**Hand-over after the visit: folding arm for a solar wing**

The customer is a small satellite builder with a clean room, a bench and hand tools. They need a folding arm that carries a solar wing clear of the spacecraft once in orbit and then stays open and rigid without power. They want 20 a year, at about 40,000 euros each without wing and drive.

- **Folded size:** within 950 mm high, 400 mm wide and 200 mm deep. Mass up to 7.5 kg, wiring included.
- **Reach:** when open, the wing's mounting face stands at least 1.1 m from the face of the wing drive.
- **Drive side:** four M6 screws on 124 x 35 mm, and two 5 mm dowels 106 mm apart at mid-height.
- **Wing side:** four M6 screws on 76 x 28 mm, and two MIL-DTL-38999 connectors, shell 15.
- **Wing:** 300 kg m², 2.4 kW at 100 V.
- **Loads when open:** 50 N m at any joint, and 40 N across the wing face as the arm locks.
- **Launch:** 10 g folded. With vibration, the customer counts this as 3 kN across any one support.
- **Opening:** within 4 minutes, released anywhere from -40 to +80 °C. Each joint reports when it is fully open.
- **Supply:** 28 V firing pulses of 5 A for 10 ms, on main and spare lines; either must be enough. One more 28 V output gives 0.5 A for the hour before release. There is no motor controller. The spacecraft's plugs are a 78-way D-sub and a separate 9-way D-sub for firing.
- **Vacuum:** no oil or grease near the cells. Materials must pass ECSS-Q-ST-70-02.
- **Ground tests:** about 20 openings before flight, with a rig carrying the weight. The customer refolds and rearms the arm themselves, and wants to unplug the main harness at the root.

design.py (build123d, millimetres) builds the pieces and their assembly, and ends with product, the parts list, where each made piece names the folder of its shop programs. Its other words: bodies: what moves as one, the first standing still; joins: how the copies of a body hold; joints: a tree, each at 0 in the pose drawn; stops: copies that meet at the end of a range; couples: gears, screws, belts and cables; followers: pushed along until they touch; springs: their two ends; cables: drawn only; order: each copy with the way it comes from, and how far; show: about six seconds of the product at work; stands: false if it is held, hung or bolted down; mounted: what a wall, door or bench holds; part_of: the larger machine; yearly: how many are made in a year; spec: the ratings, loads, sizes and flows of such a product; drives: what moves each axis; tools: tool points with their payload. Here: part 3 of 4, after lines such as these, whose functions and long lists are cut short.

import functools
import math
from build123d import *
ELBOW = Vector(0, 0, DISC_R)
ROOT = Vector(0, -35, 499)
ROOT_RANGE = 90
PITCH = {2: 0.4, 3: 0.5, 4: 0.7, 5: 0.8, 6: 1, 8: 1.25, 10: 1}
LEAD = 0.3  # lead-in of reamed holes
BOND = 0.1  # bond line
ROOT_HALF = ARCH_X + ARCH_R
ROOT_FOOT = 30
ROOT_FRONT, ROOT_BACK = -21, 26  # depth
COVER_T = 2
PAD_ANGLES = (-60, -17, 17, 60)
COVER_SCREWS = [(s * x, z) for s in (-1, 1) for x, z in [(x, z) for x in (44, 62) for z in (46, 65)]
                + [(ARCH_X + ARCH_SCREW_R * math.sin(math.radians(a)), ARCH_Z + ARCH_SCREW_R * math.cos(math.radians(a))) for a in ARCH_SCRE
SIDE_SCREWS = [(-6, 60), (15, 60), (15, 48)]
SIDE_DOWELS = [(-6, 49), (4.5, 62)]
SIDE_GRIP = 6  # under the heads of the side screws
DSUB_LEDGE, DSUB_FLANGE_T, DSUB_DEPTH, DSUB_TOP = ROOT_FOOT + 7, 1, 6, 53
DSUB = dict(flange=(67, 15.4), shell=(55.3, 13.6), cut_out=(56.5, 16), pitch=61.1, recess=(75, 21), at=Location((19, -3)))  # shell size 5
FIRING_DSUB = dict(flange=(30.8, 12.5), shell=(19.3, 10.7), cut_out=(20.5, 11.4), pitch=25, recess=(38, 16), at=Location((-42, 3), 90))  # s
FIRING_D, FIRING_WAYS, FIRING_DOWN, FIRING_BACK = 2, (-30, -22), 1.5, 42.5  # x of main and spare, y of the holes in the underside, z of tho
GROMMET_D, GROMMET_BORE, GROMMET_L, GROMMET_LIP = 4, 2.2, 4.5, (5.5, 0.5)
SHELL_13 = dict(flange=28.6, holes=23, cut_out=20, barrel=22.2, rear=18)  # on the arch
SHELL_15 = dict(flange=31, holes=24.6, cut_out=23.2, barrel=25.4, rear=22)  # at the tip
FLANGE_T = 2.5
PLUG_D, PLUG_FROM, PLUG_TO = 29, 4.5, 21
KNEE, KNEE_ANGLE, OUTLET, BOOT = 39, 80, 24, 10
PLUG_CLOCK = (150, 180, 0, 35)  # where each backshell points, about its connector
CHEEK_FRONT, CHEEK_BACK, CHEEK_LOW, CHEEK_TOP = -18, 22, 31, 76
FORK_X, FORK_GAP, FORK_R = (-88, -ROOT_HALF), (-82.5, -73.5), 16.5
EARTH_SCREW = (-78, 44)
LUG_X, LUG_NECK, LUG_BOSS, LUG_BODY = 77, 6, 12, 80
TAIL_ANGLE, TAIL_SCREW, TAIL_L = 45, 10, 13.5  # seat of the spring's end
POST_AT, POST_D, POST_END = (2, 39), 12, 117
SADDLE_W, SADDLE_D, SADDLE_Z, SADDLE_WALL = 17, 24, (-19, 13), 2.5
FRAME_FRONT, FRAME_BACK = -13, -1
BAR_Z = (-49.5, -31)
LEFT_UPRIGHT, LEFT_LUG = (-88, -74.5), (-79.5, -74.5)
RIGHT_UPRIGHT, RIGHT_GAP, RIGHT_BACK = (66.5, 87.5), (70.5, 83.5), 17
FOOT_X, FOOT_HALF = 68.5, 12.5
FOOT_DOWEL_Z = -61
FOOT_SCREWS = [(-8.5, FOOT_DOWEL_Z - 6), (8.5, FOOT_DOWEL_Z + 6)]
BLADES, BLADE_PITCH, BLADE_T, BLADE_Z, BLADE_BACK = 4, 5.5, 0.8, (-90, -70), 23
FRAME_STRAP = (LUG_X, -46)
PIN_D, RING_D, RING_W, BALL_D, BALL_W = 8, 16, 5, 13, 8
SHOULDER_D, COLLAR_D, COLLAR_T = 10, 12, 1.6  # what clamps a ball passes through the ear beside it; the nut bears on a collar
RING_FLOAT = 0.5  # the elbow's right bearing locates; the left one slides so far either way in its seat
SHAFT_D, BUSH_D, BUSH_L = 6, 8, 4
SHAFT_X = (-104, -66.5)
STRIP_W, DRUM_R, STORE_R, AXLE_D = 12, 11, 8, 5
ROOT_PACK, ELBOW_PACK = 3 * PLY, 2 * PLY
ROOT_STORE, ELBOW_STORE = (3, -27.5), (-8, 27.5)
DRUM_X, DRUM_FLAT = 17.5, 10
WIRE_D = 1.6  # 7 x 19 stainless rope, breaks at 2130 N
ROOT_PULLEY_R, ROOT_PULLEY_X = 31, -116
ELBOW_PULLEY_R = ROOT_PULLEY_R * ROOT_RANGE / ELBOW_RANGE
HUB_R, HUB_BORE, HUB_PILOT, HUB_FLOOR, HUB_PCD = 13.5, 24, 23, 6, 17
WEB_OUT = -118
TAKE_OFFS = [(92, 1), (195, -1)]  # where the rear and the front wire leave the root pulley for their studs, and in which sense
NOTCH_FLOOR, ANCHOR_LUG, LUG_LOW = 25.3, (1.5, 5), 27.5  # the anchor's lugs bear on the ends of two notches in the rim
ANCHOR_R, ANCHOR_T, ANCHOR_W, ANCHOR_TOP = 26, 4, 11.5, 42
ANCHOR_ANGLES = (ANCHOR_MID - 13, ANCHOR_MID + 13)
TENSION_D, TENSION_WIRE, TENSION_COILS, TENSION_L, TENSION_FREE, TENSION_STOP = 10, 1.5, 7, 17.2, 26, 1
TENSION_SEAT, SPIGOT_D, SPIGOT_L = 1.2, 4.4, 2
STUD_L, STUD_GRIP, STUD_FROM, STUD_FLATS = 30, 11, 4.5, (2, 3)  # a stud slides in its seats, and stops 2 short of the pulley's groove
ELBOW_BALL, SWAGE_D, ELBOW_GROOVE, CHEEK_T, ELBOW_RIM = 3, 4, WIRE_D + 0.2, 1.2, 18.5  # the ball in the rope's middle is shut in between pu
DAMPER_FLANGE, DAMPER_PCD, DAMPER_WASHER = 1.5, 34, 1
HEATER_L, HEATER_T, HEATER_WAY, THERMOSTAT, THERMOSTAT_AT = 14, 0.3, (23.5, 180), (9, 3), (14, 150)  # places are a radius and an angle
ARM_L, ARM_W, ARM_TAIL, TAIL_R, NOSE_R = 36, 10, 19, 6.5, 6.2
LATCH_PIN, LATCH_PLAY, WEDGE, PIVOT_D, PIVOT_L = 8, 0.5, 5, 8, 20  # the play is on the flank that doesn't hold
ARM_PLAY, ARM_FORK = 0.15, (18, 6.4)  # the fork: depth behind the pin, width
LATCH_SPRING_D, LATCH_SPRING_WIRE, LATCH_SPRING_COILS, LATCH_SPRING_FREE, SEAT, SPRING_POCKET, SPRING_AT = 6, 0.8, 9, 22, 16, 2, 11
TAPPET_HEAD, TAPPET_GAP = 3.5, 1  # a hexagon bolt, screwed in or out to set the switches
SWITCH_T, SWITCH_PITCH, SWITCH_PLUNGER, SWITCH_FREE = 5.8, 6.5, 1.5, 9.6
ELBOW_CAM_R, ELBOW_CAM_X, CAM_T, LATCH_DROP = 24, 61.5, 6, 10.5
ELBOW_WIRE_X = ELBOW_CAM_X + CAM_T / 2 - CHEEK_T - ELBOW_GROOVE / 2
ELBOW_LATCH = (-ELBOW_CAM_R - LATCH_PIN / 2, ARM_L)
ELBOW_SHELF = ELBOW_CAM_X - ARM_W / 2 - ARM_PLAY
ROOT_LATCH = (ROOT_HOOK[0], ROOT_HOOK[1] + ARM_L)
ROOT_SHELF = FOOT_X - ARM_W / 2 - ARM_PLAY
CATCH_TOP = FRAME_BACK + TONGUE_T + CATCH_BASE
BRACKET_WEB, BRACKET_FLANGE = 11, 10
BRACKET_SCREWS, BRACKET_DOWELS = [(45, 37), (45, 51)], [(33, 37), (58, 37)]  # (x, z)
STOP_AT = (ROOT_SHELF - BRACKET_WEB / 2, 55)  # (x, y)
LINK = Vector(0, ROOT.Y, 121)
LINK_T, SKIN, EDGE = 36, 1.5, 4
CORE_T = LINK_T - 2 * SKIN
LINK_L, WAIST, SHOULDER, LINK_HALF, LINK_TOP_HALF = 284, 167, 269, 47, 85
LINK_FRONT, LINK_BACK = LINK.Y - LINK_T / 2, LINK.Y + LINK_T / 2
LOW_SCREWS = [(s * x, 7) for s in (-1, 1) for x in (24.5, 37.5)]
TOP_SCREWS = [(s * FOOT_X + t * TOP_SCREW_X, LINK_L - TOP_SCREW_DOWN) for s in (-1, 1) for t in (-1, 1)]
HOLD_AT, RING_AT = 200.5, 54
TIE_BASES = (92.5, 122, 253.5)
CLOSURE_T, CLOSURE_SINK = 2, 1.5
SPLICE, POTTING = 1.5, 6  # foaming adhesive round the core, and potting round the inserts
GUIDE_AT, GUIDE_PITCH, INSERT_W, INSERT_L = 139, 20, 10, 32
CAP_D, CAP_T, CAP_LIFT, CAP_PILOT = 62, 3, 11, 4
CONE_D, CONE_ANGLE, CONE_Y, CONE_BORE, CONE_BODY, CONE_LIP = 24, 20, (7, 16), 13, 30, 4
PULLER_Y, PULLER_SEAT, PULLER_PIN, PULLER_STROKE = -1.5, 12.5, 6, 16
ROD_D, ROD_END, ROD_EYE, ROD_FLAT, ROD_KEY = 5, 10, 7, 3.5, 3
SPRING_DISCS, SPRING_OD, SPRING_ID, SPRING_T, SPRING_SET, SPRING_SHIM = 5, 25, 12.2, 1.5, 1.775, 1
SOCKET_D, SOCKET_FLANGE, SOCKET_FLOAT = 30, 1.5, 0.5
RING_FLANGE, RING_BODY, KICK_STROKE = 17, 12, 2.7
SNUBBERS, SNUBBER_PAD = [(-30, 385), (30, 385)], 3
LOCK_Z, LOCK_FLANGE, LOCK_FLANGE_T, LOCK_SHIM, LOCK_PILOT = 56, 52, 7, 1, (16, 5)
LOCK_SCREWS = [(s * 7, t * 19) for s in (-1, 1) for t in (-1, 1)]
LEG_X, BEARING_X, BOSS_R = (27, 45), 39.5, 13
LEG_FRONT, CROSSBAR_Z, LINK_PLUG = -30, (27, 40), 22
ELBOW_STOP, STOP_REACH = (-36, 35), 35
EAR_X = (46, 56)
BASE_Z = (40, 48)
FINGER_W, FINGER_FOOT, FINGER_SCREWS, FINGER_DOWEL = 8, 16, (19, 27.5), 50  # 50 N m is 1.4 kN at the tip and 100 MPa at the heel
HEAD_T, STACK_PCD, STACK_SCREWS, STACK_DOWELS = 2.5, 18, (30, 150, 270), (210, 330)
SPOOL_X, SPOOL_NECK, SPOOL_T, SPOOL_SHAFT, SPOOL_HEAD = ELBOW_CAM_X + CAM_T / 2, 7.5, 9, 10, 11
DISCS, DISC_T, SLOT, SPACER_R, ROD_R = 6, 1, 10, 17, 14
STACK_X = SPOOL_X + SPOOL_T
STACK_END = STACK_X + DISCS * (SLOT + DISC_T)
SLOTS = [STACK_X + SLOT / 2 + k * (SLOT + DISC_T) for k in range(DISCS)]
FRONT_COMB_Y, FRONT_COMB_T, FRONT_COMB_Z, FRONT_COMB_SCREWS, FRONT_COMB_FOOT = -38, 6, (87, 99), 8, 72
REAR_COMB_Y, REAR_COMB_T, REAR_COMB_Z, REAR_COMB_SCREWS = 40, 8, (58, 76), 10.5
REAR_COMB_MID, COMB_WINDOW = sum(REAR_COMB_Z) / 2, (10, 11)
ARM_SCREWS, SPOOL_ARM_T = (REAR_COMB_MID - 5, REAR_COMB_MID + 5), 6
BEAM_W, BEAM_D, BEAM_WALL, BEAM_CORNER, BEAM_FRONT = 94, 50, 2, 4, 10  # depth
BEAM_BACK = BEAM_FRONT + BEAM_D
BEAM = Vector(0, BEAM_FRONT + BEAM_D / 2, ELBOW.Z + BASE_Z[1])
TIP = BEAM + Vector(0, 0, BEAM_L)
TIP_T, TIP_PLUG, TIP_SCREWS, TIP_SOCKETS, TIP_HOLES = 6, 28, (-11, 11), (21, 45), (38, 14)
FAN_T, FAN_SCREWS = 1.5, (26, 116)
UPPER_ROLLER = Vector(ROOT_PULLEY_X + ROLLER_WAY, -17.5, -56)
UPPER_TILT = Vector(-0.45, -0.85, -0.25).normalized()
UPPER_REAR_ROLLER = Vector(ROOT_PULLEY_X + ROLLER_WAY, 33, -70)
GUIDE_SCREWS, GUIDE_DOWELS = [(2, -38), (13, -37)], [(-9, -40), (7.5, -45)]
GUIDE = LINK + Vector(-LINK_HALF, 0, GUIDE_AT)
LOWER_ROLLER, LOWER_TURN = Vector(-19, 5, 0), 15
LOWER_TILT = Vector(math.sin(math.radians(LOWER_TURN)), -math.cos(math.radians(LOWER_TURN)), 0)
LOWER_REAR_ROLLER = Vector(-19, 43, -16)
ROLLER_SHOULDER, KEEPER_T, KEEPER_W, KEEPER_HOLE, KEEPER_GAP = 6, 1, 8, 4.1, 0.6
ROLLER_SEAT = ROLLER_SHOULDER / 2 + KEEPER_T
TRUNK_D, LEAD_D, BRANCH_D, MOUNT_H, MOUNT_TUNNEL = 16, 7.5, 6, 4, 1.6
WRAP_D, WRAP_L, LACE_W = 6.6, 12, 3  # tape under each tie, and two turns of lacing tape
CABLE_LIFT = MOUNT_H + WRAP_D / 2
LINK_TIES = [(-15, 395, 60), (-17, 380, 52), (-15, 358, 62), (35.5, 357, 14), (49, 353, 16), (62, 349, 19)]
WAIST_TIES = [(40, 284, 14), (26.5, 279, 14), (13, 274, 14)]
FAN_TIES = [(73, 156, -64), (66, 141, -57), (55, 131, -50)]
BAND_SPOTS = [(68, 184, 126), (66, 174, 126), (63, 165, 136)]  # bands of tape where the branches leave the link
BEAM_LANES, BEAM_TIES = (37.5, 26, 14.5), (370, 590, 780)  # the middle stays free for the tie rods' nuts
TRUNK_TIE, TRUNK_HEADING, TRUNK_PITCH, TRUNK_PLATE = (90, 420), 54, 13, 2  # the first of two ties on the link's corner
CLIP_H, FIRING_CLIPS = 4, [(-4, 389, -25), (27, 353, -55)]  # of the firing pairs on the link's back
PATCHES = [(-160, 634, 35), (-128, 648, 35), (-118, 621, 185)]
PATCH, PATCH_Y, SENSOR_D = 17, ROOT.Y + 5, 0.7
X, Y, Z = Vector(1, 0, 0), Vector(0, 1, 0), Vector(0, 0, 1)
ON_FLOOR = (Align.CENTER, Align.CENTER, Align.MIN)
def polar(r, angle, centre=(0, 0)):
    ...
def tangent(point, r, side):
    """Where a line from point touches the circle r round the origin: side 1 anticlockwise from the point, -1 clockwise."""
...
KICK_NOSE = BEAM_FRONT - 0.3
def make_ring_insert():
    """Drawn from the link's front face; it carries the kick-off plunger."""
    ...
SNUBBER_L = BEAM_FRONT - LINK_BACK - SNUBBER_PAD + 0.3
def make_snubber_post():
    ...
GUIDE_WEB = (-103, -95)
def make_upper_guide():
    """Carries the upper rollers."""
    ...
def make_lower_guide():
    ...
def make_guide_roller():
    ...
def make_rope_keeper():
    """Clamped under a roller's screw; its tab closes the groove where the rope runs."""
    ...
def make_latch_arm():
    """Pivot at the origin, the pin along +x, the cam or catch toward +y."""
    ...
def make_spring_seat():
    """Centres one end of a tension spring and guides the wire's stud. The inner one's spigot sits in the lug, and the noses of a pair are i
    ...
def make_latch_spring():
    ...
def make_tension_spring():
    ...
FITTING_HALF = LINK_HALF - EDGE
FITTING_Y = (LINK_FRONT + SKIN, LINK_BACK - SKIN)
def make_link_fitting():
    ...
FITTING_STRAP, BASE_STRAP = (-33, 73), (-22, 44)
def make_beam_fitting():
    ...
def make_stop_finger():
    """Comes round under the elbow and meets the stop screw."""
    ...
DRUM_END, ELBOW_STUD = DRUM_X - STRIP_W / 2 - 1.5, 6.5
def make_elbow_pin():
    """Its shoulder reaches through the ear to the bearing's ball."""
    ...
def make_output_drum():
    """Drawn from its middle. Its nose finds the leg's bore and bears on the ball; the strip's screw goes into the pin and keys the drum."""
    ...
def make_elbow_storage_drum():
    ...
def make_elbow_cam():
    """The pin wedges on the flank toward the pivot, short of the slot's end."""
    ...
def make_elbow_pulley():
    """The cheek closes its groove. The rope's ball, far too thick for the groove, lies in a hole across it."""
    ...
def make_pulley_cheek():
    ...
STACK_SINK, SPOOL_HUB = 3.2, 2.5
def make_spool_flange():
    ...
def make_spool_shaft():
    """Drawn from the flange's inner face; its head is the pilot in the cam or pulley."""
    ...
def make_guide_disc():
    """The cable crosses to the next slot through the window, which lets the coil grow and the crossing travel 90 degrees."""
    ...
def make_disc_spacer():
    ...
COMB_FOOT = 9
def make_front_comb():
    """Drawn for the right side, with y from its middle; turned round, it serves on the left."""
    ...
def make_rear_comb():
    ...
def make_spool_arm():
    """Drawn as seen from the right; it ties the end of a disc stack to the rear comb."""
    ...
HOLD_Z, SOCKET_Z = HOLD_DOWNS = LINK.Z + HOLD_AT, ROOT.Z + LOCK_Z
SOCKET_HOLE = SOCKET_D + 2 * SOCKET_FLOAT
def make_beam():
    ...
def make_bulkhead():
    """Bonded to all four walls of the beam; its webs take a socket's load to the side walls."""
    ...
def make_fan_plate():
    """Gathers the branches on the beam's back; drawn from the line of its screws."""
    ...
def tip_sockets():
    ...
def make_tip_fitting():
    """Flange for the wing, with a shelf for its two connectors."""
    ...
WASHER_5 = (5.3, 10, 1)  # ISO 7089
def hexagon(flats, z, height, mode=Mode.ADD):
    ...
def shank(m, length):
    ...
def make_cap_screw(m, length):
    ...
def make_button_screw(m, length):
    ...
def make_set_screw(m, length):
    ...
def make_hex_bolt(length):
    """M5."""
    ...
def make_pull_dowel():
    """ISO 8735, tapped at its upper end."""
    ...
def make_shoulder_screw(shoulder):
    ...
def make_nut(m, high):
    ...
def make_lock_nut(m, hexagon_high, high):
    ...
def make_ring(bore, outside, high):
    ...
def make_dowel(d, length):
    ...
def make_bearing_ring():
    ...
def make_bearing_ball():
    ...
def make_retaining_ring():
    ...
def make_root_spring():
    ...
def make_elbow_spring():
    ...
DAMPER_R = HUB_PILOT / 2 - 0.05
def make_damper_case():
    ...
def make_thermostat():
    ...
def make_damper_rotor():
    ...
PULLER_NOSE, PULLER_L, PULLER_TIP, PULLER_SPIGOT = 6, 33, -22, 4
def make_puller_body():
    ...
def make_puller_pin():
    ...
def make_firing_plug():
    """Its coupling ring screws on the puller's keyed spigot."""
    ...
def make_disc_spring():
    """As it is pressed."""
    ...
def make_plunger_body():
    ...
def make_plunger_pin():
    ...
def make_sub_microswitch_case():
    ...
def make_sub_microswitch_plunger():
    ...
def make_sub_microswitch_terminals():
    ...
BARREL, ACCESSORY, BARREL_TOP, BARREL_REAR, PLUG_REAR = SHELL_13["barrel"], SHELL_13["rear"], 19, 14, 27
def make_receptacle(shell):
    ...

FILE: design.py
def make_plug():
    r = PLUG_D / 2
    with BuildPart() as plug:
        turned((BARREL / 2, PLUG_FROM), (r - 0.5, PLUG_FROM), (r, PLUG_FROM + 0.5), (r, PLUG_TO - 1), (r - 1, PLUG_TO), (ACCESSORY / 2, PLUG_TO), (ACCESSORY / 2, PLUG_REAR), (0, PLUG_REAR),
               (0, 7.2), (8.9, 7.2), (8.9, BARREL_TOP), (BARREL / 2, BARREL_TOP))
        with Locations((0, 0, PLUG_TO - 8)):  # flutes of the coupling ring
            with PolarLocations(r + 1.3, 14):
                Cylinder(2, 8, align=ON_FLOOR, mode=Mode.SUBTRACT)
    return plug.part


OUTLET_AT = Pos(0, 0, KNEE) * Rot(0, KNEE_ANGLE, 0)


def make_backshell():
    """An elbow in two halves, with the flange of their seam along its back."""
    with BuildPart() as shell:
        with BuildSketch(front_view(9)):
            bend = OUTLET_AT.position + way_of(OUTLET_AT) * 12
            outline((-9.5, 29), (-9.5, KNEE + 7.5, 9), (bend.X - 1.5, bend.Z + 8.5), (bend.X + 1.5, bend.Z - 8.5), (9.5, KNEE - 7), (9.5, 29))
        extrude(amount=18)
        chamfer([e for f in shell.faces().filter_by(Axis.Y) for e in f.edges() if e.center().Z > 30 and e.center().X < 5], 4)
        with BuildSketch(front_view(1.5)):
            outline((-11.5, 29), (-11.5, KNEE + 9.3, 10), (bend.X - 2, bend.Z + 10.4), (0, KNEE), (0, 29))
        extrude(amount=3)
        turned((ACCESSORY / 2, PLUG_TO + 0.5), (13, PLUG_TO + 0.5), (13, 29), (12, 30), (0, 30), (0, PLUG_REAR), (ACCESSORY / 2, PLUG_REAR))
        add(OUTLET_AT * spun((0, 8), (8, 8), (8, 16), (9, 16), (9, 22), (6, 22), (6, OUTLET + 5), (0, OUTLET + 5)))
        drill([OUTLET_AT.position], way_of(OUTLET_AT), LEAD_D + 1, OUTLET + 5)
        drill([(0, 0, PLUG_REAR)], Z, 11, KNEE - PLUG_REAR + 3)
    return shell.part


def make_boot():
    """Tape over the backshell's end and the two bars of its saddle clamp."""
    with BuildPart() as boot:
        turned((0, 16), (9.6, 16), (10, 18), (9.6, OUTLET + BOOT - 5), (5, OUTLET + BOOT), (0, OUTLET + BOOT))
        with BuildSketch(Plane.XY.offset(OUTLET - 1.5)):
            RectangleRounded(27, 10, 4)
        extrude(amount=7)
        add(spun((0, 16), (9, 16), (9, 22), (6, 22), (6, OUTLET + 5), (LEAD_D / 2 + 0.2, OUTLET + 5), (LEAD_D / 2 + 0.2, OUTLET + BOOT), (0, OUTLET + BOOT)), mode=Mode.SUBTRACT)
    return boot.part


def make_long_tie(r, wide, tail):
    """A tie round a connector, its tail left uncut."""
    with BuildPart() as tie:
        turned((r, 0), (r + 1, 0), (r + 1, wide), (r, wide))
        block((0, tail), (-r - 1, -r), (0, wide))
        block((-2.5, 2.5), (-r - 4, -r), (-0.6, wide + 0.6))
    return tie.part


def make_dsub(dsub):
    """Its face looks along z."""
    w, h = dsub["shell"][0] / 2 - 1.2, dsub["shell"][1] / 2 - 1.3
    with BuildPart() as socket:
        Box(*dsub["flange"], DSUB_FLANGE_T, align=ON_FLOOR)
        with BuildSketch():
            RectangleRounded(*dsub["shell"], 2.5)
        extrude(amount=-DSUB_DEPTH)
        with BuildSketch():
            outline((1.5 - w, -h, 2), (w - 1.5, -h, 2), (w, h, 2), (-w, h, 2))
        extrude(amount=DSUB_FLANGE_T + DSUB_DEPTH)
        drill([(s * dsub["pitch"] / 2, 0, 0) for s in (-1, 1)], Z, 3.1, DSUB_FLANGE_T)
    return socket.part


def make_screw_lock():
    """Holds a D-sub's flange, and takes the plug's 4-40 jackscrew."""
    with BuildPart() as lock:
        turned(*shank(3, 5.5), (0, 0))
        hexagon(4.75, 0, 5.8)
        drill([(0, 0, 5.8)], -Z, 2.85, 4.8)
    return lock.part


SOLDER_TAG_HOLE = 3.2  # screw hole
SOLDER_TAG_RING = 5.5  # ring's outside diameter
SOLDER_TAG_T = 0.3  # sheet thickness
SOLDER_TAG_BEND = 4.5  # from the screw to the bend
SOLDER_TAG_TAIL = 7.5  # from the bend to the tail's end
SOLDER_TAG_WIDE = 3  # tail width
SOLDER_TAG_EYE = 1.4  # wire eye
SOLDER_TAG_ANGLE = 0  # the tail's rise from flat


def make_solder_tag_tag():
    with BuildPart() as tag:
        Cylinder(SOLDER_TAG_RING / 2, SOLDER_TAG_T, align=(Align.CENTER, Align.CENTER, Align.MIN))
        with Locations((SOLDER_TAG_BEND / 2, 0, SOLDER_TAG_T / 2)):
            Box(SOLDER_TAG_BEND, SOLDER_TAG_WIDE, SOLDER_TAG_T)
        with Locations(Location((SOLDER_TAG_BEND, 0, SOLDER_TAG_T / 2), (90, 0, 0))):
            Cylinder(SOLDER_TAG_T / 2, SOLDER_TAG_WIDE)  # rounds the bend
        with Locations(Location((SOLDER_TAG_BEND, 0, SOLDER_TAG_T / 2), (0, -SOLDER_TAG_ANGLE, 0))):
            with Locations(((SOLDER_TAG_TAIL - SOLDER_TAG_WIDE / 2) / 2, 0, 0)):
                Box(SOLDER_TAG_TAIL - SOLDER_TAG_WIDE / 2, SOLDER_TAG_WIDE, SOLDER_TAG_T)
            with Locations((SOLDER_TAG_TAIL - SOLDER_TAG_WIDE / 2, 0, 0)):
                Cylinder(SOLDER_TAG_WIDE / 2, SOLDER_TAG_T)
                Cylinder(SOLDER_TAG_EYE / 2, 3 * SOLDER_TAG_T, mode=Mode.SUBTRACT)
        Cylinder(SOLDER_TAG_HOLE / 2, 3 * SOLDER_TAG_T, mode=Mode.SUBTRACT)
    return tag.part


def make_tie_mount():
    """The cable runs along y."""
    with BuildPart() as mount:
        block((-5.5, 5.5), (-4.5, 4.5), (0, MOUNT_H))
        block((-7, 7), (-1.6, 1.6), (0, MOUNT_TUNNEL), mode=Mode.SUBTRACT)
        for s in (-1, 1):
            block((s * 2.9, s * 7), (-1.6, 1.6), (0, MOUNT_H), mode=Mode.SUBTRACT)
    return mount.part


@functools.cache
def make_tie(d):
    """A tie round a cable of that diameter and the bridge of its mount."""
    centre = MOUNT_H + d / 2
    with BuildPart() as tie:
        for grow, mode in ((0.8, Mode.ADD), (0, Mode.SUBTRACT)):
            with BuildSketch(front_view(1.25)) as loop:
                with Locations((0, centre)):
                    Circle(d / 2 + grow + 0.05)
                heel = (2.95 + grow, MOUNT_TUNNEL - grow - centre)
                side = tangent(heel, d / 2 + grow + 0.05, 1)
                outline(*mirrored([(heel[0], heel[1] + centre), (side[0], side[1] + centre)]))
            extrude(loop.sketch, 2.5, mode=mode)
        block((d / 2 + 0.3, d / 2 + 3), (-2.2, 2.2), (centre - 1.5, centre + 2.5))
    return tie.part


@functools.cache
def make_lacing(d):
    """A spot tie round a cable that runs along z, with its knot."""
    r = d / 2
    with BuildPart() as lacing:
        turned((r, -LACE_W / 2), (r + 0.4, -LACE_W / 2), (r + 0.4, LACE_W / 2), (r, LACE_W / 2))
        block((r + 0.1, r + 2), (-1.2, 1.2), (-1, 1))
    return lacing.part


def make_grommet():
    """Its lip lies on z = 0."""
    r, bore, (lip, t) = GROMMET_D / 2 - 0.02, GROMMET_BORE / 2, GROMMET_LIP
    with BuildPart() as grommet:
        turned((bore + LEAD, -GROMMET_L), (r, -GROMMET_L), (r, 0), (lip / 2, 0), (lip / 2, t), (bore + t, t), (bore, 0), (bore, LEAD - GROMMET_L))
    return grommet.part


def make_firing_clip():
    """The cable runs along y."""
    with BuildPart() as clip:
        block((-3.5, 3.5), (-3, 3), (0, CLIP_H))
        chamfer(clip.edges().filter_by(Axis.Y).group_by(Axis.Z)[-1], 1.5)
        drill([(0, -3, CLIP_H / 2)], Y, FIRING_D + 0.1, 6)
    return clip.part


def make_patch():
    with BuildPart() as patch:
        Box(PATCH, PATCH, 0.3)
        Cylinder(SENSOR_D / 2 + 0.2, PATCH, rotation=(90, 0, 0))
        Cylinder(SENSOR_D / 2 + 0.02, PATCH, rotation=(90, 0, 0), mode=Mode.SUBTRACT)
    return patch.part


def make_swage_ball():
    with BuildPart() as ball:
        Sphere(SWAGE_D / 2)
    return ball.part


def make_wire_stud():
    """Drawn from where the rope enters; its sleeve is swaged down to the thread's diameter. Flats hold it while its nut is turned."""
    flats, length = STUD_FLATS
    with BuildPart() as stud:
        turned(*shank(3, STUD_L)[:-1], (1.5, -1), (1.1, 0), (WIRE_D / 2, 0), (WIRE_D / 2, -STUD_GRIP), (0, -STUD_GRIP))
        for s in (-1, 1):
            block((-2, 2), (s * flats / 2, s * 2), (-STUD_L, length - STUD_L), mode=Mode.SUBTRACT)
    return stud.part


def make_stud(m, length):
    with BuildPart() as stud:
        turned(*shank(m, length), (0, 0))
    return stud.part


# ---------------------------------------------------------------- Places
SIDES = (-1, 1)
ON_ROOT, ON_ELBOW = Pos(ROOT), Pos(ELBOW)
PULLEY_AT = at(ROOT + X * FORK_X[0], -X, -Y)

FOLDED = ON_ROOT * Rot(-ROOT_RANGE, 0, 0)  # for what is drawn with the root hinge open
STRANDS = [at(ROOT + (ROOT_PULLEY_X, *strand_point((angle, sense), 0)), (0, *polar(1, angle + 90 * sense))) for angle, sense in TAKE_OFFS]
SPRING_FOOT = ANCHOR_LUG[1] + TENSION_SEAT
PADS = [ON_ROOT * pad(a) for a in PAD_ANGLES]
BACKSHELLS = [seat * Rot(0, 0, clock) for seat, clock in zip(PADS, PLUG_CLOCK)]
TIP_SEATS = [Pos(TIP) * seat for seat in tip_sockets()]
LATCHES = [at(ROOT + (FOOT_X, *ROOT_LATCH), X, -Z), at(ELBOW + (ELBOW_CAM_X, *ELBOW_LATCH), X, -Z)]
PIVOT_END = ARM_W / 2 + ARM_PLAY
SWITCH_PAIRS = [(ON_ROOT * ROOT_SWITCHES, ROOT_SHELF), (ON_ELBOW * ELBOW_SWITCHES, ELBOW_SHELF)]
SWITCHES = [pair * Pos(0, 0, k * SWITCH_T) for pair, _ in SWITCH_PAIRS for k in (0, 1)]
ROLLERS = [(ROOT + UPPER_ROLLER, UPPER_TILT), (ROOT + UPPER_REAR_ROLLER, Y), (GUIDE + LOWER_ROLLER, LOWER_TILT), (GUIDE + LOWER_REAR_ROLLER, Y)]
ROPE_SIDES = [way.cross(Z).normalized() * math.copysign(1, way.cross(Z).X * side) for (_, way), side in zip(ROLLERS, (-1, -1, 1, 1))]
BEARINGS = [at(ROOT + X * LUG_X, X), at(ELBOW - X * BEARING_X, -X), at(ELBOW + X * BEARING_X, X)]
PULLERS = [at((PULLER_SEAT, PULLER_Y, HOLD_Z), X), at((-PULLER_SEAT, PULLER_Y, SOCKET_Z), -X, -Y)]
SOCKETS = [at((0, BEAM_FRONT, z), -Y) for z in HOLD_DOWNS]
LOCK_AT, CAP_AT = at((0, LOCK_BASE, SOCKET_Z), Y, -X), at((0, LINK_FRONT - CAP_LIFT, HOLD_Z), Y)
THERMOSTAT_PLACE = PULLEY_AT * Pos(*polar(*THERMOSTAT_AT), DAMPER_SEAT + DAMPER_FLANGE)
KICK_AT = at((0, KICK_NOSE, LINK.Z + RING_AT), Y)
SADDLE_AT = ROOT + (POST_END, *POST_AT)
DSUB_AT, FIRING_AT = (ON_ROOT * dsub["at"] * at((0, 0, DSUB_LEDGE), -Z) for dsub in (DSUB, FIRING_DSUB))
GROMMETS = [*(at(ROOT + (x, FIRING_DOWN, ROOT_FOOT), -Z) for x in FIRING_WAYS), *(at(ROOT + (x, ROOT_BACK, FIRING_BACK), Y) for x in FIRING_WAYS),
            PULLEY_AT * at((*polar(*HEATER_WAY), PULLEY_L - GROMMET_L), -Z)]
TAGS = [at(ROOT + (LUG_STRAP[0], CHEEK_BACK, LUG_STRAP[1]), Y, -Z), at(ROOT + (FRAME_STRAP[0], RIGHT_BACK, FRAME_STRAP[1]), Y, Z),
        at(ELBOW + (FITTING_STRAP[0], FITTING_Y[1], FITTING_STRAP[1]), Y), at(ELBOW + (BASE_STRAP[0], BEAM_FRONT, BASE_STRAP[1]), -Y),
        at(ROOT + (FOOT_HALF - FOOT_X, 0, PANEL_BOND_Z), X, Y)]
PATCH_PLACES = [at((x, PATCH_Y, z), -Y) * Rot(0, 0, turn) for x, z, turn in PATCHES]
SWAGE_BALL = ELBOW + (-ELBOW_WIRE_X, *polar(ELBOW_PULLEY_R, ELBOW_BALL))


def outward(s, x):
    """On the elbow's axis, x from the middle on side s, z outward and y up."""
    return at(ELBOW + X * s * x, X * s, Y * s)


def mount_at(x, y, z, out, heading):
    """A tie mount on a face that looks along out; its cable leans from +z toward +x by heading."""
    run = Vector(math.sin(math.radians(heading)), 0, math.cos(math.radians(heading)))
    return at((x, y, z), out, run.cross(out))


LINK_MOUNTS = [mount_at(x, LINK_FRONT, z, -Y, h) for x, z, h in LINK_TIES + [(s * x, z, s * h) for s in SIDES for x, z, h in WAIST_TIES]]
FRONT_MOUNTS = [mount_at(s * x, FRONT_COMB_Y - FRONT_COMB_T / 2, ELBOW.Z + sum(FRONT_COMB_Z) / 2, -Y, 0) for s in SIDES for x in SLOTS[4::-2]]
REAR_MOUNTS = [mount_at(s * x, REAR_COMB_Y + REAR_COMB_T / 2, ELBOW.Z + REAR_COMB_MID, Y, 0) for s in SIDES for x in SLOTS[::-2]]
FAN_MOUNTS = [mount_at(s * x, BEAM_BACK + FAN_T, z, Y, s * h) for s in SIDES for x, z, h in FAN_TIES]
BEAM_MOUNTS = [mount_at(s * x, BEAM_BACK, z, Y, 0) for z in BEAM_TIES for s in SIDES for x in BEAM_LANES]
CLIP_PITCH = FIRING_WAYS[1] - FIRING_WAYS[0]
CLIPS = [[mount_at(way, ROOT.Y + FRAME_BACK, ROOT.Z + sum(BAR_Z) / 2, Y, 0), *(mount_at(x, LINK_BACK, z, Y, h) * Pos(s * CLIP_PITCH / 2, 0) for x, z, h in FIRING_CLIPS)]
         for way, s in zip(FIRING_WAYS, (1, -1))]
SADDLE_MOUNT = at(SADDLE_AT + (SADDLE_W, 0, 8), X)
TRUNK_TIES = [SADDLE_MOUNT, *(mount_at(x, LINK_FRONT + MOUNT_TUNNEL, z, -Y, TRUNK_HEADING) for x, z in map(trunk_point, (0, TRUNK_PITCH)))]
BRANCH_MOUNTS = LINK_MOUNTS + FRONT_MOUNTS + REAR_MOUNTS + FAN_MOUNTS + BEAM_MOUNTS
FACE = LINK_FRONT - CABLE_LIFT
BRANCH_BANDS = [at((s * x, FACE + (x - 50) / 7, z), (s * math.sin(math.radians(h)), 0.12, math.cos(math.radians(h)))) for s in SIDES for x, z, h in BAND_SPOTS]
LEAD_BANDS = [place * OUTLET_AT * Pos(0, 0, OUTLET + BOOT + WRAP_L / 2 + 1) for place in BACKSHELLS]
TRUNK_TOP, *TRUNK_HOLDS = [(tie * Pos(0, 0, MOUNT_H + TRUNK_D / 2)).position for tie in TRUNK_TIES]
TRUNK_BANDS = [TRUNK_TIES[1] * at((0, TRUNK_PITCH + WRAP_L, MOUNT_H + TRUNK_D / 2), Y), at(TRUNK_TOP, (0.35, 0, -1)) * Pos(0, 0, WRAP_L - 1)]
LEAD_LACES = [at((96, -2.5, 563), (1, -0.3, 0), -Z), at((-105, -19, 631), (-0.4, 0.45, -0.8)), at((122, -35, 619), (0.5, -0.05, -0.85))]
BRANCH_LACES = [at((s * 130, 53, 123), (-s * 0.5, 0.2, 0.85), (s * 0.85, 0, 0.5)) for s in SIDES]
TRUNK_LACE = at((141, -52, 458), (-0.65, -0.35, -0.7))


if __name__ == "__main__":
    cap, button, dowel = make_cap_screw, make_button_screw, make_dowel
    washer, keeper, firing_clip, grommet = make_ring(*WASHER_5), make_rope_keeper(), make_firing_clip(), make_grommet()
    bulkhead, socket, sleeve, tie_rod, rod_nut = make_bulkhead(), make_beam_socket(), make_spring_sleeve(), make_tie_rod(), make_lock_nut(5, 4.7, 6.2)
    puller_body, puller_pin, firing_plug = make_puller_body(), make_puller_pin(), make_firing_plug()
    skin, edge, roller, arm, latch_spring = make_link_skin(), make_link_edge(), make_guide_roller(), make_latch_arm(), make_latch_spring()
    tie_base, snubber, disc_spring, screw_lock = make_tie_base(), make_snubber_post(), make_disc_spring(), make_screw_lock()
    elbow_pin, drum, flange, shaft, disc, spacer = make_elbow_pin(), make_output_drum(), make_spool_flange(), make_spool_shaft(), make_guide_disc(), make_disc_spacer()
    front_comb, rear_comb, spool_arm, elbow_spring = make_front_comb(), make_rear_comb(), make_spool_arm(), make_elbow_spring()
    ring, ball, clip, case, plunger = make_bearing_ring(), make_bearing_ball(), make_retaining_ring(), make_sub_microswitch_case(), make_sub_microswitch_plunger()
    receptacle, plug, backshell, boot, lock_tie = make_receptacle(SHELL_13), make_plug(), make_backshell(), make_boot(), make_long_tie(13, 2.5, 20)
    mount, tag, patch, rod, stud, tension_spring = make_tie_mount(), make_solder_tag_tag(), make_patch(), make_stud(3, 80), make_wire_stud(), make_tension_spring()
    terminals, wing_receptacle, spring_seat, pivot = make_sub_microswitch_terminals(), make_receptacle(SHELL_15), make_spring_seat(), make_pull_dowel()
    tension_nut, tape = make_lock_nut(3, 2.4, 4), lambda d: make_ring(d + 0.2, d + WRAP_D - BRANCH_D, WRAP_L)
    half_turn = {1: Rot(0, 0, 0), -1: Rot(0, 0, 180)}

    assembly = Compound(children=[
        ON_ROOT * make_root_housing(),  # Root housing-1
        at(ROOT + Y * ROOT_FRONT, -Y) * make_root_cover(),  # Root cover-1
        *[at(ROOT + (x, ROOT_FRONT - COVER_T, z), -Y) * button(3, 8) for x, z in COVER_SCREWS],  # Cover screw
        ON_ROOT * make_root_fork(),  # Root fork-1
        ON_ROOT * make_root_lug(),  # Root lug-1
        *[at(ROOT + (s * (ROOT_HALF + SIDE_GRIP), *p), X * s) * cap(5, 16) for s in SIDES for p in SIDE_SCREWS],  # Side screw
        *[at(ROOT + (s * (ROOT_HALF - 6), *p), X * s) * dowel(4, 12) for s in SIDES for p in SIDE_DOWELS],  # Side dowel
        at(ROOT + (EARTH_SCREW[0], CHEEK_FRONT, EARTH_SCREW[1]), -Y) * cap(4, 6),  # Earth screw-1
        *[seat * receptacle for seat in PADS],  # Receptacle
        *[seat * wing_receptacle for seat in TIP_SEATS],  # Wing receptacle
        *[at(p, way_of(seat)) * button(3, 8) for seats, shell in ((PADS, SHELL_13), (TIP_SEATS, SHELL_15)) for seat in seats for p in flange_holes(seat, shell, FLANGE_T)],  # Receptacle screw
        *[seat * plug for seat in PADS],  # Plug
        *[place * backshell for place in BACKSHELLS],  # Backshell
        *[place * OUTLET_AT * boot for place in BACKSHELLS],  # Boot
        *[seat * Pos(0, 0, PLUG_TO + 3) * Rot(0, 0, turn) * lock_tie for seat, turn in zip(PADS, (20, 170, 10, 190))],  # Lock tie
        PADS[3] * Pos(0, 0, 8) * make_long_tie(PLUG_D / 2, 3.6, 66),  # Marker tie-1
        DSUB_AT * make_dsub(DSUB),  # Spacecraft socket-1
        FIRING_AT * make_dsub(FIRING_DSUB),  # Firing socket-1
        *[at(ROOT + p, -Z) * screw_lock for dsub in (DSUB, FIRING_DSUB) for p in dsub_holes(dsub, DSUB_LEDGE - DSUB_FLANGE_T)],  # Socket screw
        LOCK_AT * Pos(0, 0, -LOCK_SHIM) * make_cone_shim(),  # Cone shim-1
        LOCK_AT * make_root_cone(),  # Root cone-1
        *[LOCK_AT * Pos(*p, LOCK_FLANGE_T) * cap(5, 20) for p in LOCK_SCREWS],  # Root cone screw
        at(ROOT + (LUG_BODY, *POST_AT), X) * make_harness_post(),  # Harness post-1
        Pos(SADDLE_AT) * make_harness_saddle(),  # Harness saddle-1
        at(SADDLE_AT + X * SADDLE_WALL, X) * cap(4, 10),  # Saddle screw-1
        *[place * patch for place in PATCH_PLACES],  # Temperature sensor
        *[at(ROOT + X * x, X) * make_ring(SHAFT_D, BUSH_D, BUSH_L) for x in (FORK_X[0] + 0.25, FORK_GAP[1] + 0.25)],  # Bush
        at(ROOT + X * SHAFT_X[1], -X, -Y) * make_damper_shaft(),  # Damper shaft-1
        at(ROOT + (sum(LEFT_LUG) / 2, -10, 0), Y) * dowel(CROSS_PIN, 20),  # Cross pin-1
        PULLEY_AT * make_root_pulley(),  # Root pulley-1
        *[PULLEY_AT * Pos(p) * cap(3, 10) for p in ring_of(HUB_PCD, HUB_SCREWS, z=HUB_FLOOR)],  # Hub screw
        *[PULLEY_AT * Pos(p) * dowel(4, 10) for p in ring_of(HUB_PCD, HUB_DOWELS, z=-4.2)],  # Hub dowel
        PULLEY_AT * make_damper_case(),  # Damper case-1
        PULLEY_AT * make_damper_rotor(),  # Damper rotor-1
        *[PULLEY_AT * Pos(p) * make_ring(3.2, 7, DAMPER_WASHER) for p in ring_of(DAMPER_PCD, DAMPER_SCREWS, z=PULLEY_L)],  # Damper washer
        *[PULLEY_AT * Pos(p) * button(3, 8) for p in ring_of(DAMPER_PCD, DAMPER_SCREWS, z=DAMPER_SEAT + DAMPER_FLANGE)],  # Damper screw
        PULLEY_AT * Pos(0, 0, PULLEY_L - 0.5 - HEATER_L) * make_ring(2 * DAMPER_R + 0.05, 2 * (DAMPER_R + HEATER_T), HEATER_L),  # Damper heater-1
        THERMOSTAT_PLACE * make_thermostat(),  # Thermostat-1
        ON_ROOT * make_wire_anchor(),  # Wire anchor-1
        *[at(ROOT + p, -X) * button(3, 8) for p in ring_of(2 * ANCHOR_R, ANCHOR_ANGLES, x=WEB_OUT - ANCHOR_T)],  # Anchor screw
        *[place * at(Z * STUD_FROM, -Z) * stud for place in STRANDS],  # Wire stud
        *[place * Pos(0, 0, SPRING_FOOT) * tension_spring for place in STRANDS],  # Tension spring
        *[place * end * spring_seat for place in STRANDS for end in (at(Z * SPRING_FOOT, Z), at(Z * (SPRING_FOOT + TENSION_L), -Z))],  # Spring seat
        *[place * Pos(0, 0, SPRING_FOOT + TENSION_L + TENSION_SEAT + SPIGOT_L) * tension_nut for place in STRANDS],  # Tension nut
        Pos(SWAGE_BALL) * make_swage_ball(),  # Swaged ball-1
        *[place * ring for place in BEARINGS],  # Bearing ring
        *[place * ball for place in BEARINGS],  # Bearing ball
        *[place * Pos(0, 0, RING_W / 2 + play + 0.05) * clip for place, play in zip(BEARINGS, (0, RING_FLOAT, 0))],  # Retaining ring
        BEARINGS[0] * Pos(0, 0, BALL_W / 2) * make_bearing_spacer(),  # Bearing spacer-1
        at(ROOT + X * RIGHT_UPRIGHT[0], X) * make_root_pin(),  # Root pin-1
        at(ROOT + X * (RIGHT_UPRIGHT[1] + COLLAR_T), X) * make_nut(6, 3),  # Root nut-1
        at(ROOT + (LUG_X, *ROOT_STORE), X) * make_root_storage_drum(),  # Root storage drum-1
        at(ROOT + (LUG_X - 10, *ROOT_STORE), X) * dowel(AXLE_D, 20),  # Root axle-1
        at(ROOT + X * LUG_X, X) * make_root_spring(),  # Root spring-1
        at(ROOT + (LUG_X, *tail_point(TAIL_SCREW, ROOT_PACK - 0.1)), (0, *polar(1, TAIL_ANGLE))) * button(3, 8),  # Root spring screw-1
        ON_ROOT * make_latch_bracket(),  # Latch bracket-1
        *[at(ROOT + (x, ROOT_BACK + BRACKET_FLANGE, z), Y) * cap(5, 20) for x, z in BRACKET_SCREWS],  # Bracket screw
        *[at(ROOT + (x, ROOT_BACK - 6.5, z), Y) * dowel(4, 12) for x, z in BRACKET_DOWELS],  # Bracket dowel
        at(ROOT + (*STOP_AT, CATCH_TOP + TAPPET_HEAD), -Z) * make_hex_bolt(25),  # Root stop bolt-1
        at(ELBOW + (ELBOW_STOP[0], -STOP_REACH, ELBOW_STOP[1]), -Y) * make_set_screw(5, 16),  # Elbow stop screw-1
        at(ROOT + (*STOP_AT, ROOT_FOOT), -Z) * make_nut(5, 2.5),  # Stop nut-1
        at(ELBOW + (ELBOW_STOP[0], LEG_FRONT, ELBOW_STOP[1]), -Y) * make_nut(5, 2.5),  # Stop nut-2
        ON_ROOT * make_hinge_frame(),  # Hinge frame-1
        Pos(ROOT - X * FOOT_X) * make_flexure_foot(),  # Flexure foot-1
        Pos(ROOT + X * FOOT_X) * make_fixed_foot(),  # Fixed foot-1
        *[at(ROOT + (x - FOOT_X, BLADE_BACK, z), Y) * cap(4, 35) for x, z in FOOT_SCREWS],  # Foot screw
        FOLDED * Pos(X * FOOT_X) * make_root_catch(),  # Root catch-1
        *[at(ROOT + (x + FOOT_X, CATCH_TOP, z), Y) * cap(4, 20) for x, z in FOOT_SCREWS],  # Catch screw
        *[at(ROOT + (s * FOOT_X, FRAME_FRONT + 1, FOOT_DOWEL_Z), Y) * dowel(3, 16) for s in SIDES],  # Foot dowel
        *[at((0, y, LINK.Z), -Y) * skin for y in (LINK_BACK, LINK_FRONT + SKIN)],  # Link skin
        *[Pos(LINK) * half_turn[s] * at((0, 0, 0), -Y) * edge for s in SIDES],  # Link edge
        at(LINK, -Y) * make_link_core(),  # Link core-1
        at(LINK, -Y) * make_core_splice(),  # Core splice-1
        at(LINK + (0, -CORE_T / 2, HOLD_AT), Y) * make_ring(CONE_BODY + 2 * BOND, CONE_BODY + 2 * POTTING, CORE_T),  # Cone potting-1
        at(LINK + (0, -CORE_T / 2, RING_AT), Y) * make_ring(RING_BODY + 2 * BOND, RING_BODY + 2 * POTTING, CORE_T),  # Insert potting-1
        Pos(LINK + Z * (LINK_L - CLOSURE_SINK - CLOSURE_T)) * make_edge_closure(),  # Edge closure-1
        *[at((x, LINK.Y + s * LINK_T / 2, LINK.Z + z), Y * s) * button(5, 10) for s in SIDES for x, z in LOW_SCREWS + TOP_SCREWS if s > 0 or (x, LINK.Z + z) not in TRUNK_SCREWS],  # Skin screw
        at(Y * LINK_FRONT, -Y) * make_trunk_bracket(),  # Trunk bracket-1
        *[at((x, LINK_FRONT - TRUNK_PLATE, z), -Y) * button(5, 12) for x, z in TRUNK_SCREWS],  # Trunk screw
        Pos(GUIDE + X * EDGE) * make_guide_insert(),  # Guide insert-1
        *[at((0, LINK_FRONT, LINK.Z + z), -Y) * tie_base for z in TIE_BASES],  # Tie base
        at((0, LINK_BACK, HOLD_Z), Y) * make_hold_down_cone(),  # Hold-down cone-1
        CAP_AT * make_hold_down_cap(),  # Hold-down cap-1
        CAP_AT * at(Z * -CAP_T, -Z) * washer,  # Cap washer-1
        CAP_AT * at(Z * -(CAP_T + WASHER_5[2]), -Z) * cap(5, 50),  # Cap screw-1
        at((0, LINK_FRONT, LINK.Z + RING_AT), Y) * make_ring_insert(),  # Ring insert-1
        KICK_AT * make_plunger_body(),  # Kick-off body-1
        KICK_AT * Pos(0, 0, -KICK_STROKE) * make_plunger_pin(),  # Kick-off pin-1
        ON_ROOT * make_upper_guide(),  # Upper guide-1
        *[at(ROOT + (GUIDE_WEB[0], *p), -X) * cap(5, 25) for p in GUIDE_SCREWS],  # Upper guide screw
        *[at(ROOT + (LEFT_UPRIGHT[0] - 6, *p), X) * dowel(4, 12) for p in GUIDE_DOWELS],  # Guide dowel
        Pos(GUIDE) * make_lower_guide(),  # Lower guide-1
        *[at(GUIDE + (-3, 0, s * GUIDE_PITCH / 2), -X) * cap(3, 16) for s in SIDES],  # Lower guide screw
        *[at(centre, way) * roller for centre, way in ROLLERS],  # Guide roller
        *[at(centre - way * ROLLER_SEAT, way, side) * keeper for (centre, way), side in zip(ROLLERS, ROPE_SIDES)],  # Rope keeper
        *[at(centre - way * ROLLER_SHOULDER / 2, way) * make_shoulder_screw(ROLLER_SHOULDER) for centre, way in ROLLERS],  # Roller screw
        *[place * arm for place in LATCHES],  # Latch arm
        *[place * Pos(ARM_L, 0, -ARM_W / 2) * dowel(LATCH_PIN, ARM_W) for place in LATCHES],  # Latch pin
        *[place * Pos(0, 0, PIVOT_END - PIVOT_L) * pivot for place in LATCHES],  # Latch pivot
        *[place * Pos(0, 0, PIVOT_END) * washer for place in LATCHES],  # Latch washer
        *[place * Pos(0, 0, PIVOT_END + WASHER_5[2]) * button(5, 8) for place in LATCHES],  # Latch screw
        *[place * make_hex_bolt(10) for place in [arm_at * at((-ARM_TAIL, -TAIL_R - TAPPET_GAP, 0), -Y, Z) for arm_at in LATCHES] + [FOLDED * ROOT_TAPPET]],  # Tappet
        *[place * at((-SPRING_AT, TAIL_R - SPRING_POCKET, 0), Y) * latch_spring for place in LATCHES],  # Latch spring
        *[place * case for place in SWITCHES],  # Switch case
        *[place * plunger for place in SWITCHES],  # Switch plunger
        *[place * terminals for place in SWITCHES],  # Switch terminals
        *[at(p, X) * cap(2, 16) for pair, shelf in SWITCH_PAIRS for p in switch_holes(pair, shelf + 2 * SWITCH_T)],  # Switch screw
        ON_ELBOW * make_link_fitting(),  # Link fitting-1
        at(ELBOW + (0, *ELBOW_STORE), X) * make_elbow_storage_drum(),  # Elbow storage drum-1
        *[at(ELBOW + (s * (LEG_X[1] - 0.5), *ELBOW_STORE), X * -s) * dowel(AXLE_D, 40) for s in SIDES],  # Elbow axle
        *[at(ELBOW + X * s * DRUM_X, X) * elbow_spring for s in SIDES],  # Elbow spring
        *[at(ELBOW + (s * DRUM_X, DRUM_FLAT + ELBOW_PACK - 0.1, 0), Y) * button(3, 16) for s in SIDES],  # Elbow spring screw
        *[at(ELBOW + X * s * DRUM_X, X * s, Y) * drum for s in SIDES],  # Output drum
        *[outward(s, EAR_X[1]) * elbow_pin for s in SIDES],  # Elbow pin
        *[outward(s, DRUM_END - COLLAR_T - 3) * make_nut(6, 3) for s in SIDES],  # Elbow nut
        ON_ELBOW * make_beam_fitting(),  # Beam fitting-1
        Pos(ELBOW + X * ELBOW_STOP[0]) * make_stop_finger(),  # Stop finger-1
        *[at(ELBOW + (ELBOW_STOP[0], y, BASE_Z[0] - FINGER_FOOT), -Z) * cap(4, 25) for y in FINGER_SCREWS],  # Finger screw
        at(ELBOW + (ELBOW_STOP[0], FINGER_DOWEL, BASE_Z[0] - 6), Z) * dowel(4, 12),  # Finger dowel-1
        outward(-1, SPOOL_X - CAM_T) * make_elbow_pulley(),  # Elbow pulley-1
        outward(-1, SPOOL_X - CHEEK_T) * make_pulley_cheek(),  # Pulley cheek-1
        outward(1, SPOOL_X - CAM_T) * make_elbow_cam(),  # Elbow cam-1
        *[outward(s, SPOOL_X) * flange for s in SIDES],  # Spool flange
        *[outward(s, SPOOL_X) * shaft for s in SIDES],  # Spool shaft

        *[outward(s, STACK_X - STACK_SINK) * Pos(p) * cap(3, 20) for s in SIDES for p in ring_of(STACK_PCD, STACK_SCREWS, z=0)],  # Stack screw
        *[outward(s, EAR_X[0] + 2) * Pos(p) * dowel(4, 20) for s in SIDES for p in ring_of(STACK_PCD, STACK_DOWELS, z=0)],  # Stack dowel
        *[outward(s, x - SLOT / 2) * spacer for s in SIDES for x in SLOTS],  # Disc spacer
        *[at(ELBOW + X * (s * (x + (SLOT + DISC_T) / 2) - DISC_T / 2), X) * disc for s in SIDES for x in SLOTS],  # Guide disc
        *[outward(s, STACK_END) * make_ring(5.3, 15, 1) for s in SIDES],  # Spool washer
        *[outward(s, STACK_END + 1) * button(5, 10) for s in SIDES],  # Spool screw
        *[outward(s, STACK_X - 5 + 80) * Pos(0, ROD_R) * rod for s in SIDES],  # Spool rod
        *[outward(s, STACK_END + SPOOL_ARM_T) * Pos(0, ROD_R) * make_nut(3, 2.4) for s in SIDES],  # Spool nut
        *[at(ELBOW + X * (s * (STACK_END + SPOOL_ARM_T / 2) - SPOOL_ARM_T / 2), X) * spool_arm for s in SIDES],  # Spool arm
        *[at(ELBOW + (s * (STACK_END + SPOOL_ARM_T), REAR_COMB_Y, z), X * s) * button(3, 12) for s in SIDES for z in ARM_SCREWS],  # Spool arm screw
        *[Pos(ELBOW + Y * FRONT_COMB_Y) * half_turn[s] * front_comb for s in SIDES],  # Front comb
        *[at(ELBOW + (s * (FITTING_HALF + COMB_FOOT), FRONT_COMB_Y + t * FRONT_COMB_SCREWS, FRONT_COMB_FOOT), X * s) * cap(4, 16) for s in SIDES for t in SIDES],  # Front comb screw
        *[Pos(ELBOW + Y * REAR_COMB_Y) * half_turn[s] * rear_comb for s in SIDES],  # Rear comb
        *[at(ELBOW + (s * (BEAM_W / 2 + 5), REAR_COMB_Y + t * REAR_COMB_SCREWS, REAR_COMB_MID), X * s) * cap(4, 16) for s in SIDES for t in SIDES],  # Rear comb screw
        Pos(BEAM) * make_beam(),  # Beam-1
        at((0, BEAM_BACK + FAN_T, FAN_SCREWS[1]), -Y) * make_fan_plate(),  # Fan plate-1
        *[at((s * FAN_SCREWS[0], BEAM_BACK + FAN_T, FAN_SCREWS[1]), Y) * button(4, 12) for s in SIDES],  # Fan screw
        Pos(TIP) * make_tip_fitting(),  # Tip fitting-1
        *[at(TIP + (s * BEAM_W / 2, y, -TIP_PLUG / 2), X * s) * button(4, 10) for s in SIDES for y in TIP_SCREWS],  # Tip screw
        *[Pos(0, BEAM.Y, z) * bulkhead for z in HOLD_DOWNS],  # Bulkhead
        *[place * socket for place in SOCKETS],  # Beam socket
        *[place * Pos(0, 0, -BEAM_D) * make_ring(SOCKET_D + BOND, SOCKET_HOLE, BEAM_D) for place in SOCKETS],  # Socket potting
        *[place * at(Vector(KEY_AT) + X * 12, -X) * dowel(ROD_KEY, 24) for place in SOCKETS],  # Key pin
        *[place * Pos(0, 0, SPRING_FLOOR - SPRING_SHIM) * make_ring(18, SPRING_OD, SPRING_SHIM) for place in SOCKETS],  # Spring shim
        *[place * at(Z * (SPRING_FLOOR - SPRING_SHIM - (k + k % 2) * SPRING_SET), Z if k % 2 else -Z) * disc_spring for place in SOCKETS for k in range(SPRING_DISCS)],  # Disc spring
        *[place * sleeve for place in SOCKETS],  # Spring sleeve
        *[place * Pos(0, 0, EYE_AT) * tie_rod for place in SOCKETS],  # Tie rod
        *[place * at(Z * SLEEVE_END, -Z) * rod_nut for place in SOCKETS],  # Rod nut
        *[place * puller_body for place in PULLERS],  # Pin puller body
        *[place * puller_pin for place in PULLERS],  # Pin puller pin
        *[place * Pos(0, 0, PULLER_L) * firing_plug for place in PULLERS],  # Firing plug
        *[place * firing_clip for pair in CLIPS for place in pair],  # Firing clip
        *[place * grommet for place in GROMMETS],  # Grommet
        *[at((x, BEAM_FRONT, z), -Y) * snubber for x, z in SNUBBERS],  # Snubber post
        *[at((x, BEAM_FRONT - SNUBBER_L, z), -Y) * make_dowel(10, SNUBBER_PAD) for x, z in SNUBBERS],  # Snubber pad
        *[place * tag for place in TAGS],  # Bond tag
        *[place * Pos(0, 0, SOLDER_TAG_T) * cap(3, 6) for place in TAGS],  # Tag screw
        *[place * mount for place in BRANCH_MOUNTS + [SADDLE_MOUNT]],  # Tie mount
        *[place * at((0, -WRAP_L / 2, CABLE_LIFT), Y) * tape(BRANCH_D) for place in BRANCH_MOUNTS],  # Tape wrap
        *[place * Pos(0, 0, -WRAP_L / 2) * tape(BRANCH_D) for place in BRANCH_BANDS],  # Branch band
        *[place * Pos(0, 0, -WRAP_L / 2) * tape(LEAD_D) for place in LEAD_BANDS],  # Lead band
        *[place * Pos(0, 0, -WRAP_L / 2) * tape(TRUNK_D) for place in TRUNK_BANDS],  # Trunk band
        *[place * make_lacing(BRANCH_D) for place in BRANCH_LACES],  # Branch lacing
        *[place * make_lacing(LEAD_D) for place in LEAD_LACES],  # Lead lacing
        TRUNK_LACE * make_lacing(TRUNK_D),  # Trunk lacing-1
        *[place * make_tie(WRAP_D) for place in BRANCH_MOUNTS],  # Branch tie
        *[place * make_tie(TRUNK_D) for place in TRUNK_TIES],  # Trunk tie
    ])


# ---------------------------------------------------------------- Product
def named(piece, first, last=None):
    """Names of copies: the first so many, or first to last."""
    return [f"{piece}-{k}" for k in (range(1, first + 1) if last is None else range(first, last + 1))]


def xyz(v):
    return [round(c, 3) for c in Vector(v)]


def thread(male, d, pitch, start, end):
    return {"male": male, "d": d, "pitch": pitch, "from": [0, 0, start], "to": [0, 0, end]}


def tapped(m, start, end):
    return {"male": False, "d": m, "pitch": PITCH[m], "from": xyz(start), "to": xyz(end)}


def made(name, material, finish, **more):
    return {name: {"folder": name.lower().replace(" ", "_").replace("-", "_"), "material": material, "finish": finish, **more}}


def bought(name, what, finish=None, material=None, grams=None, **more):
    given = {"finish": finish, "material": material, "grams": grams}
    return {name: {"bought": what, **{k: v for k, v in given.items() if v is not None}, **more}}


HARD_ALLOY, ALLOY, BLADE_STEEL = "aluminium 7075-T6", "aluminium 6061-T6", "stainless steel 420"
PEEK, TITANIUM = "PEEK", "titanium grade 5"
LAMINATE = "phenolic laminate"
BRIGHT, CARBON, STEEL, DRY_FILM = "aluminium", "#17120f plastic", "stainless steel", "#55585c paint"  # the dry film is bonded molybdenum disulphide
# Screws are A4-80. Each screw and nut that has no lock of its own is staked with epoxy after torquing; the joins leave that out
STANDARD = {
    "Cover screw": "ISO7380 M3x8", "Side screw": "ISO4762 M5x16", "Earth screw": "ISO4762 M4x6", "Receptacle screw": "ISO7380 M3x8",
    "Root cone screw": "ISO4762 M5x20", "Saddle screw": "ISO4762 M4x10", "Hub screw": "ISO4762 M3x10", "Hub dowel": "ISO2338 4x10",
    "Bracket screw": "ISO4762 M5x20", "Catch screw": "ISO4762 M4x20", "Damper screw": "ISO7380 M3x8", "Anchor screw": "ISO7380 M3x8", "Tension nut": "ISO10511 M3",
    "Root nut": "ISO4035 M6", "Root axle": "ISO2338 5x20", "Root spring screw": "ISO7380 M3x8", "Root stop bolt": "ISO4017 M5x25",
    "Elbow stop screw": "ISO4026 M5x16", "Stop nut": "ISO4035 M5", "Foot screw": "ISO4762 M4x35", "Foot dowel": "ISO2338 3x16",
    "Skin screw": "ISO7380 M5x10", "Trunk screw": "ISO7380 M5x12", "Cap washer": "ISO7089 M5", "Rod nut": "ISO7040 M5", "Upper guide screw": "ISO4762 M5x25", "Guide dowel": "ISO2338 4x12",
    "Lower guide screw": "ISO4762 M3x16", "Switch screw": "ISO4762 M2x16", "Elbow axle": "ISO2338 5x40", "Elbow spring screw": "ISO7380 M3x16",
    "Elbow nut": "ISO4035 M6", "Finger screw": "ISO4762 M4x25", "Finger dowel": "ISO2338 4x12", "Stack screw": "ISO4762 M3x20",
    "Spool screw": "ISO7380 M5x10", "Spool rod": "ROD M3x80", "Spool nut": "ISO4032 M3", "Spool arm screw": "ISO7380 M3x12", "Front comb screw": "ISO4762 M4x16",
    "Rear comb screw": "ISO4762 M4x16", "Fan screw": "ISO7380 M4x12", "Tip screw": "ISO7380 M4x10", "Cap screw": "ISO4762 M5x50", "Tag screw": "ISO4762 M3x6",
    "Latch washer": "ISO7089 M5", "Latch screw": "ISO7380 M5x8", "Tappet": "ISO4017 M5x10",
}
HARD_DOWELS = {"Side dowel": (4, 12, 1.2), "Bracket dowel": (4, 12, 1.2), "Stack dowel": (4, 20, 2), "Cross pin": (2, 20, 0.5), "Latch pin": (8, 10, 3.9), "Key pin": (3, 24, 1.3)}
BEARING, DAMPER = "spherical plain bearing GE 8 C, 8 x 16 x 8, PTFE lined, radial play 0.02 to 0.03", "rotary vane damper, silicone, one-way with free return, 23 x 25, 600 N m s/rad at 25 C, 20 N m"
PULLER, KICK = "pin puller, pyrotechnic linear actuator 28 V 5 A, main and spare bridgewire, 2700 N, stroke 16", "spring plunger M8 x 22, pin, socket, steel, 10 to 38 N"
SWITCH = "long-stroke sealed microswitch 12.8 x 7.5 x 5.8, operates at 0.8 with 1.5 N, overtravel 2.5, 0.1 A 30 V, PCB"
PIECES = {
    **made("Root housing", ALLOY, BRIGHT), **made("Root cover", ALLOY, "polished aluminium"),
    **made("Root fork", HARD_ALLOY, BRIGHT), **made("Root lug", HARD_ALLOY, BRIGHT),
    **made("Latch bracket", HARD_ALLOY, BRIGHT, threads=[tapped(5, (*STOP_AT, ROOT_FOOT), (*STOP_AT, ROOT_FOOT + 13))]), **made("Root catch", BLADE_STEEL, STEEL),
    **made("Harness post", ALLOY, BRIGHT, threads=[thread(True, 6, 1, -POST_STUD, -2)]), **made("Harness saddle", ALLOY, BRIGHT),
    **made("Root pulley", HARD_ALLOY, BRIGHT), **made("Spring seat", "stainless steel 303", STEEL), **made("Wire anchor", HARD_ALLOY, BRIGHT),
    **made("Damper shaft", BLADE_STEEL, STEEL), **made("Root pin", BLADE_STEEL, STEEL), **made("Bearing spacer", "stainless steel 303", STEEL),
    **made("Root storage drum", PEEK, "#3a2a1c plastic"), **made("Tension spring", "stainless steel 304", STEEL),
    **made("Hinge frame", HARD_ALLOY, BRIGHT), **made("Flexure foot", HARD_ALLOY, BRIGHT), **made("Fixed foot", HARD_ALLOY, BRIGHT),
    **made("Link skin", LAMINATE, CARBON), **made("Link edge", LAMINATE, CARBON), **made("Link core", "foam", "#d8d2c0 plastic"), **made("Edge closure", LAMINATE, "#8a4712 plastic"),
    **made("Guide insert", ALLOY, BRIGHT), **made("Tie base", ALLOY, BRIGHT),
    **made("Hold-down cap", ALLOY, BRIGHT), **made("Tie rod", TITANIUM, DRY_FILM), **made("Bulkhead", ALLOY, BRIGHT),
    **made("Hold-down cone", HARD_ALLOY, DRY_FILM), **made("Ring insert", ALLOY, BRIGHT), **made("Snubber post", ALLOY, BRIGHT),
    **made("Upper guide", HARD_ALLOY, BRIGHT), **made("Lower guide", ALLOY, BRIGHT), **made("Guide roller", PEEK, "#1d1b22 plastic"),
    **made("Latch arm", HARD_ALLOY, BRIGHT), **made("Latch spring", "stainless steel 304", STEEL),
    **made("Link fitting", HARD_ALLOY, BRIGHT, threads=[tapped(5, (ELBOW_STOP[0], LEG_FRONT, ELBOW_STOP[1]), (ELBOW_STOP[0], LEG_FRONT + 13, ELBOW_STOP[1]))]),
    **made("Beam fitting", HARD_ALLOY, BRIGHT), **made("Stop finger", HARD_ALLOY, BRIGHT),
    **made("Elbow pin", BLADE_STEEL, STEEL), **made("Output drum", ALLOY, BRIGHT),
    **made("Elbow storage drum", PEEK, "#3a2a1c plastic"), **made("Elbow cam", BLADE_STEEL, "blackened steel"), **made("Elbow pulley", HARD_ALLOY, "black anodised aluminium"),
    **made("Spool flange", ALLOY, BRIGHT, threads=[tapped(3, (0, ROD_R, SPOOL_T), (0, ROD_R, SPOOL_HUB))]),
    **made("Spool shaft", HARD_ALLOY, BRIGHT), **made("Guide disc", HARD_ALLOY, BRIGHT), **made("Disc spacer", PEEK, "black plastic"),
    **made("Front comb", ALLOY, BRIGHT), **made("Rear comb", ALLOY, BRIGHT), **made("Spool arm", ALLOY, BRIGHT),
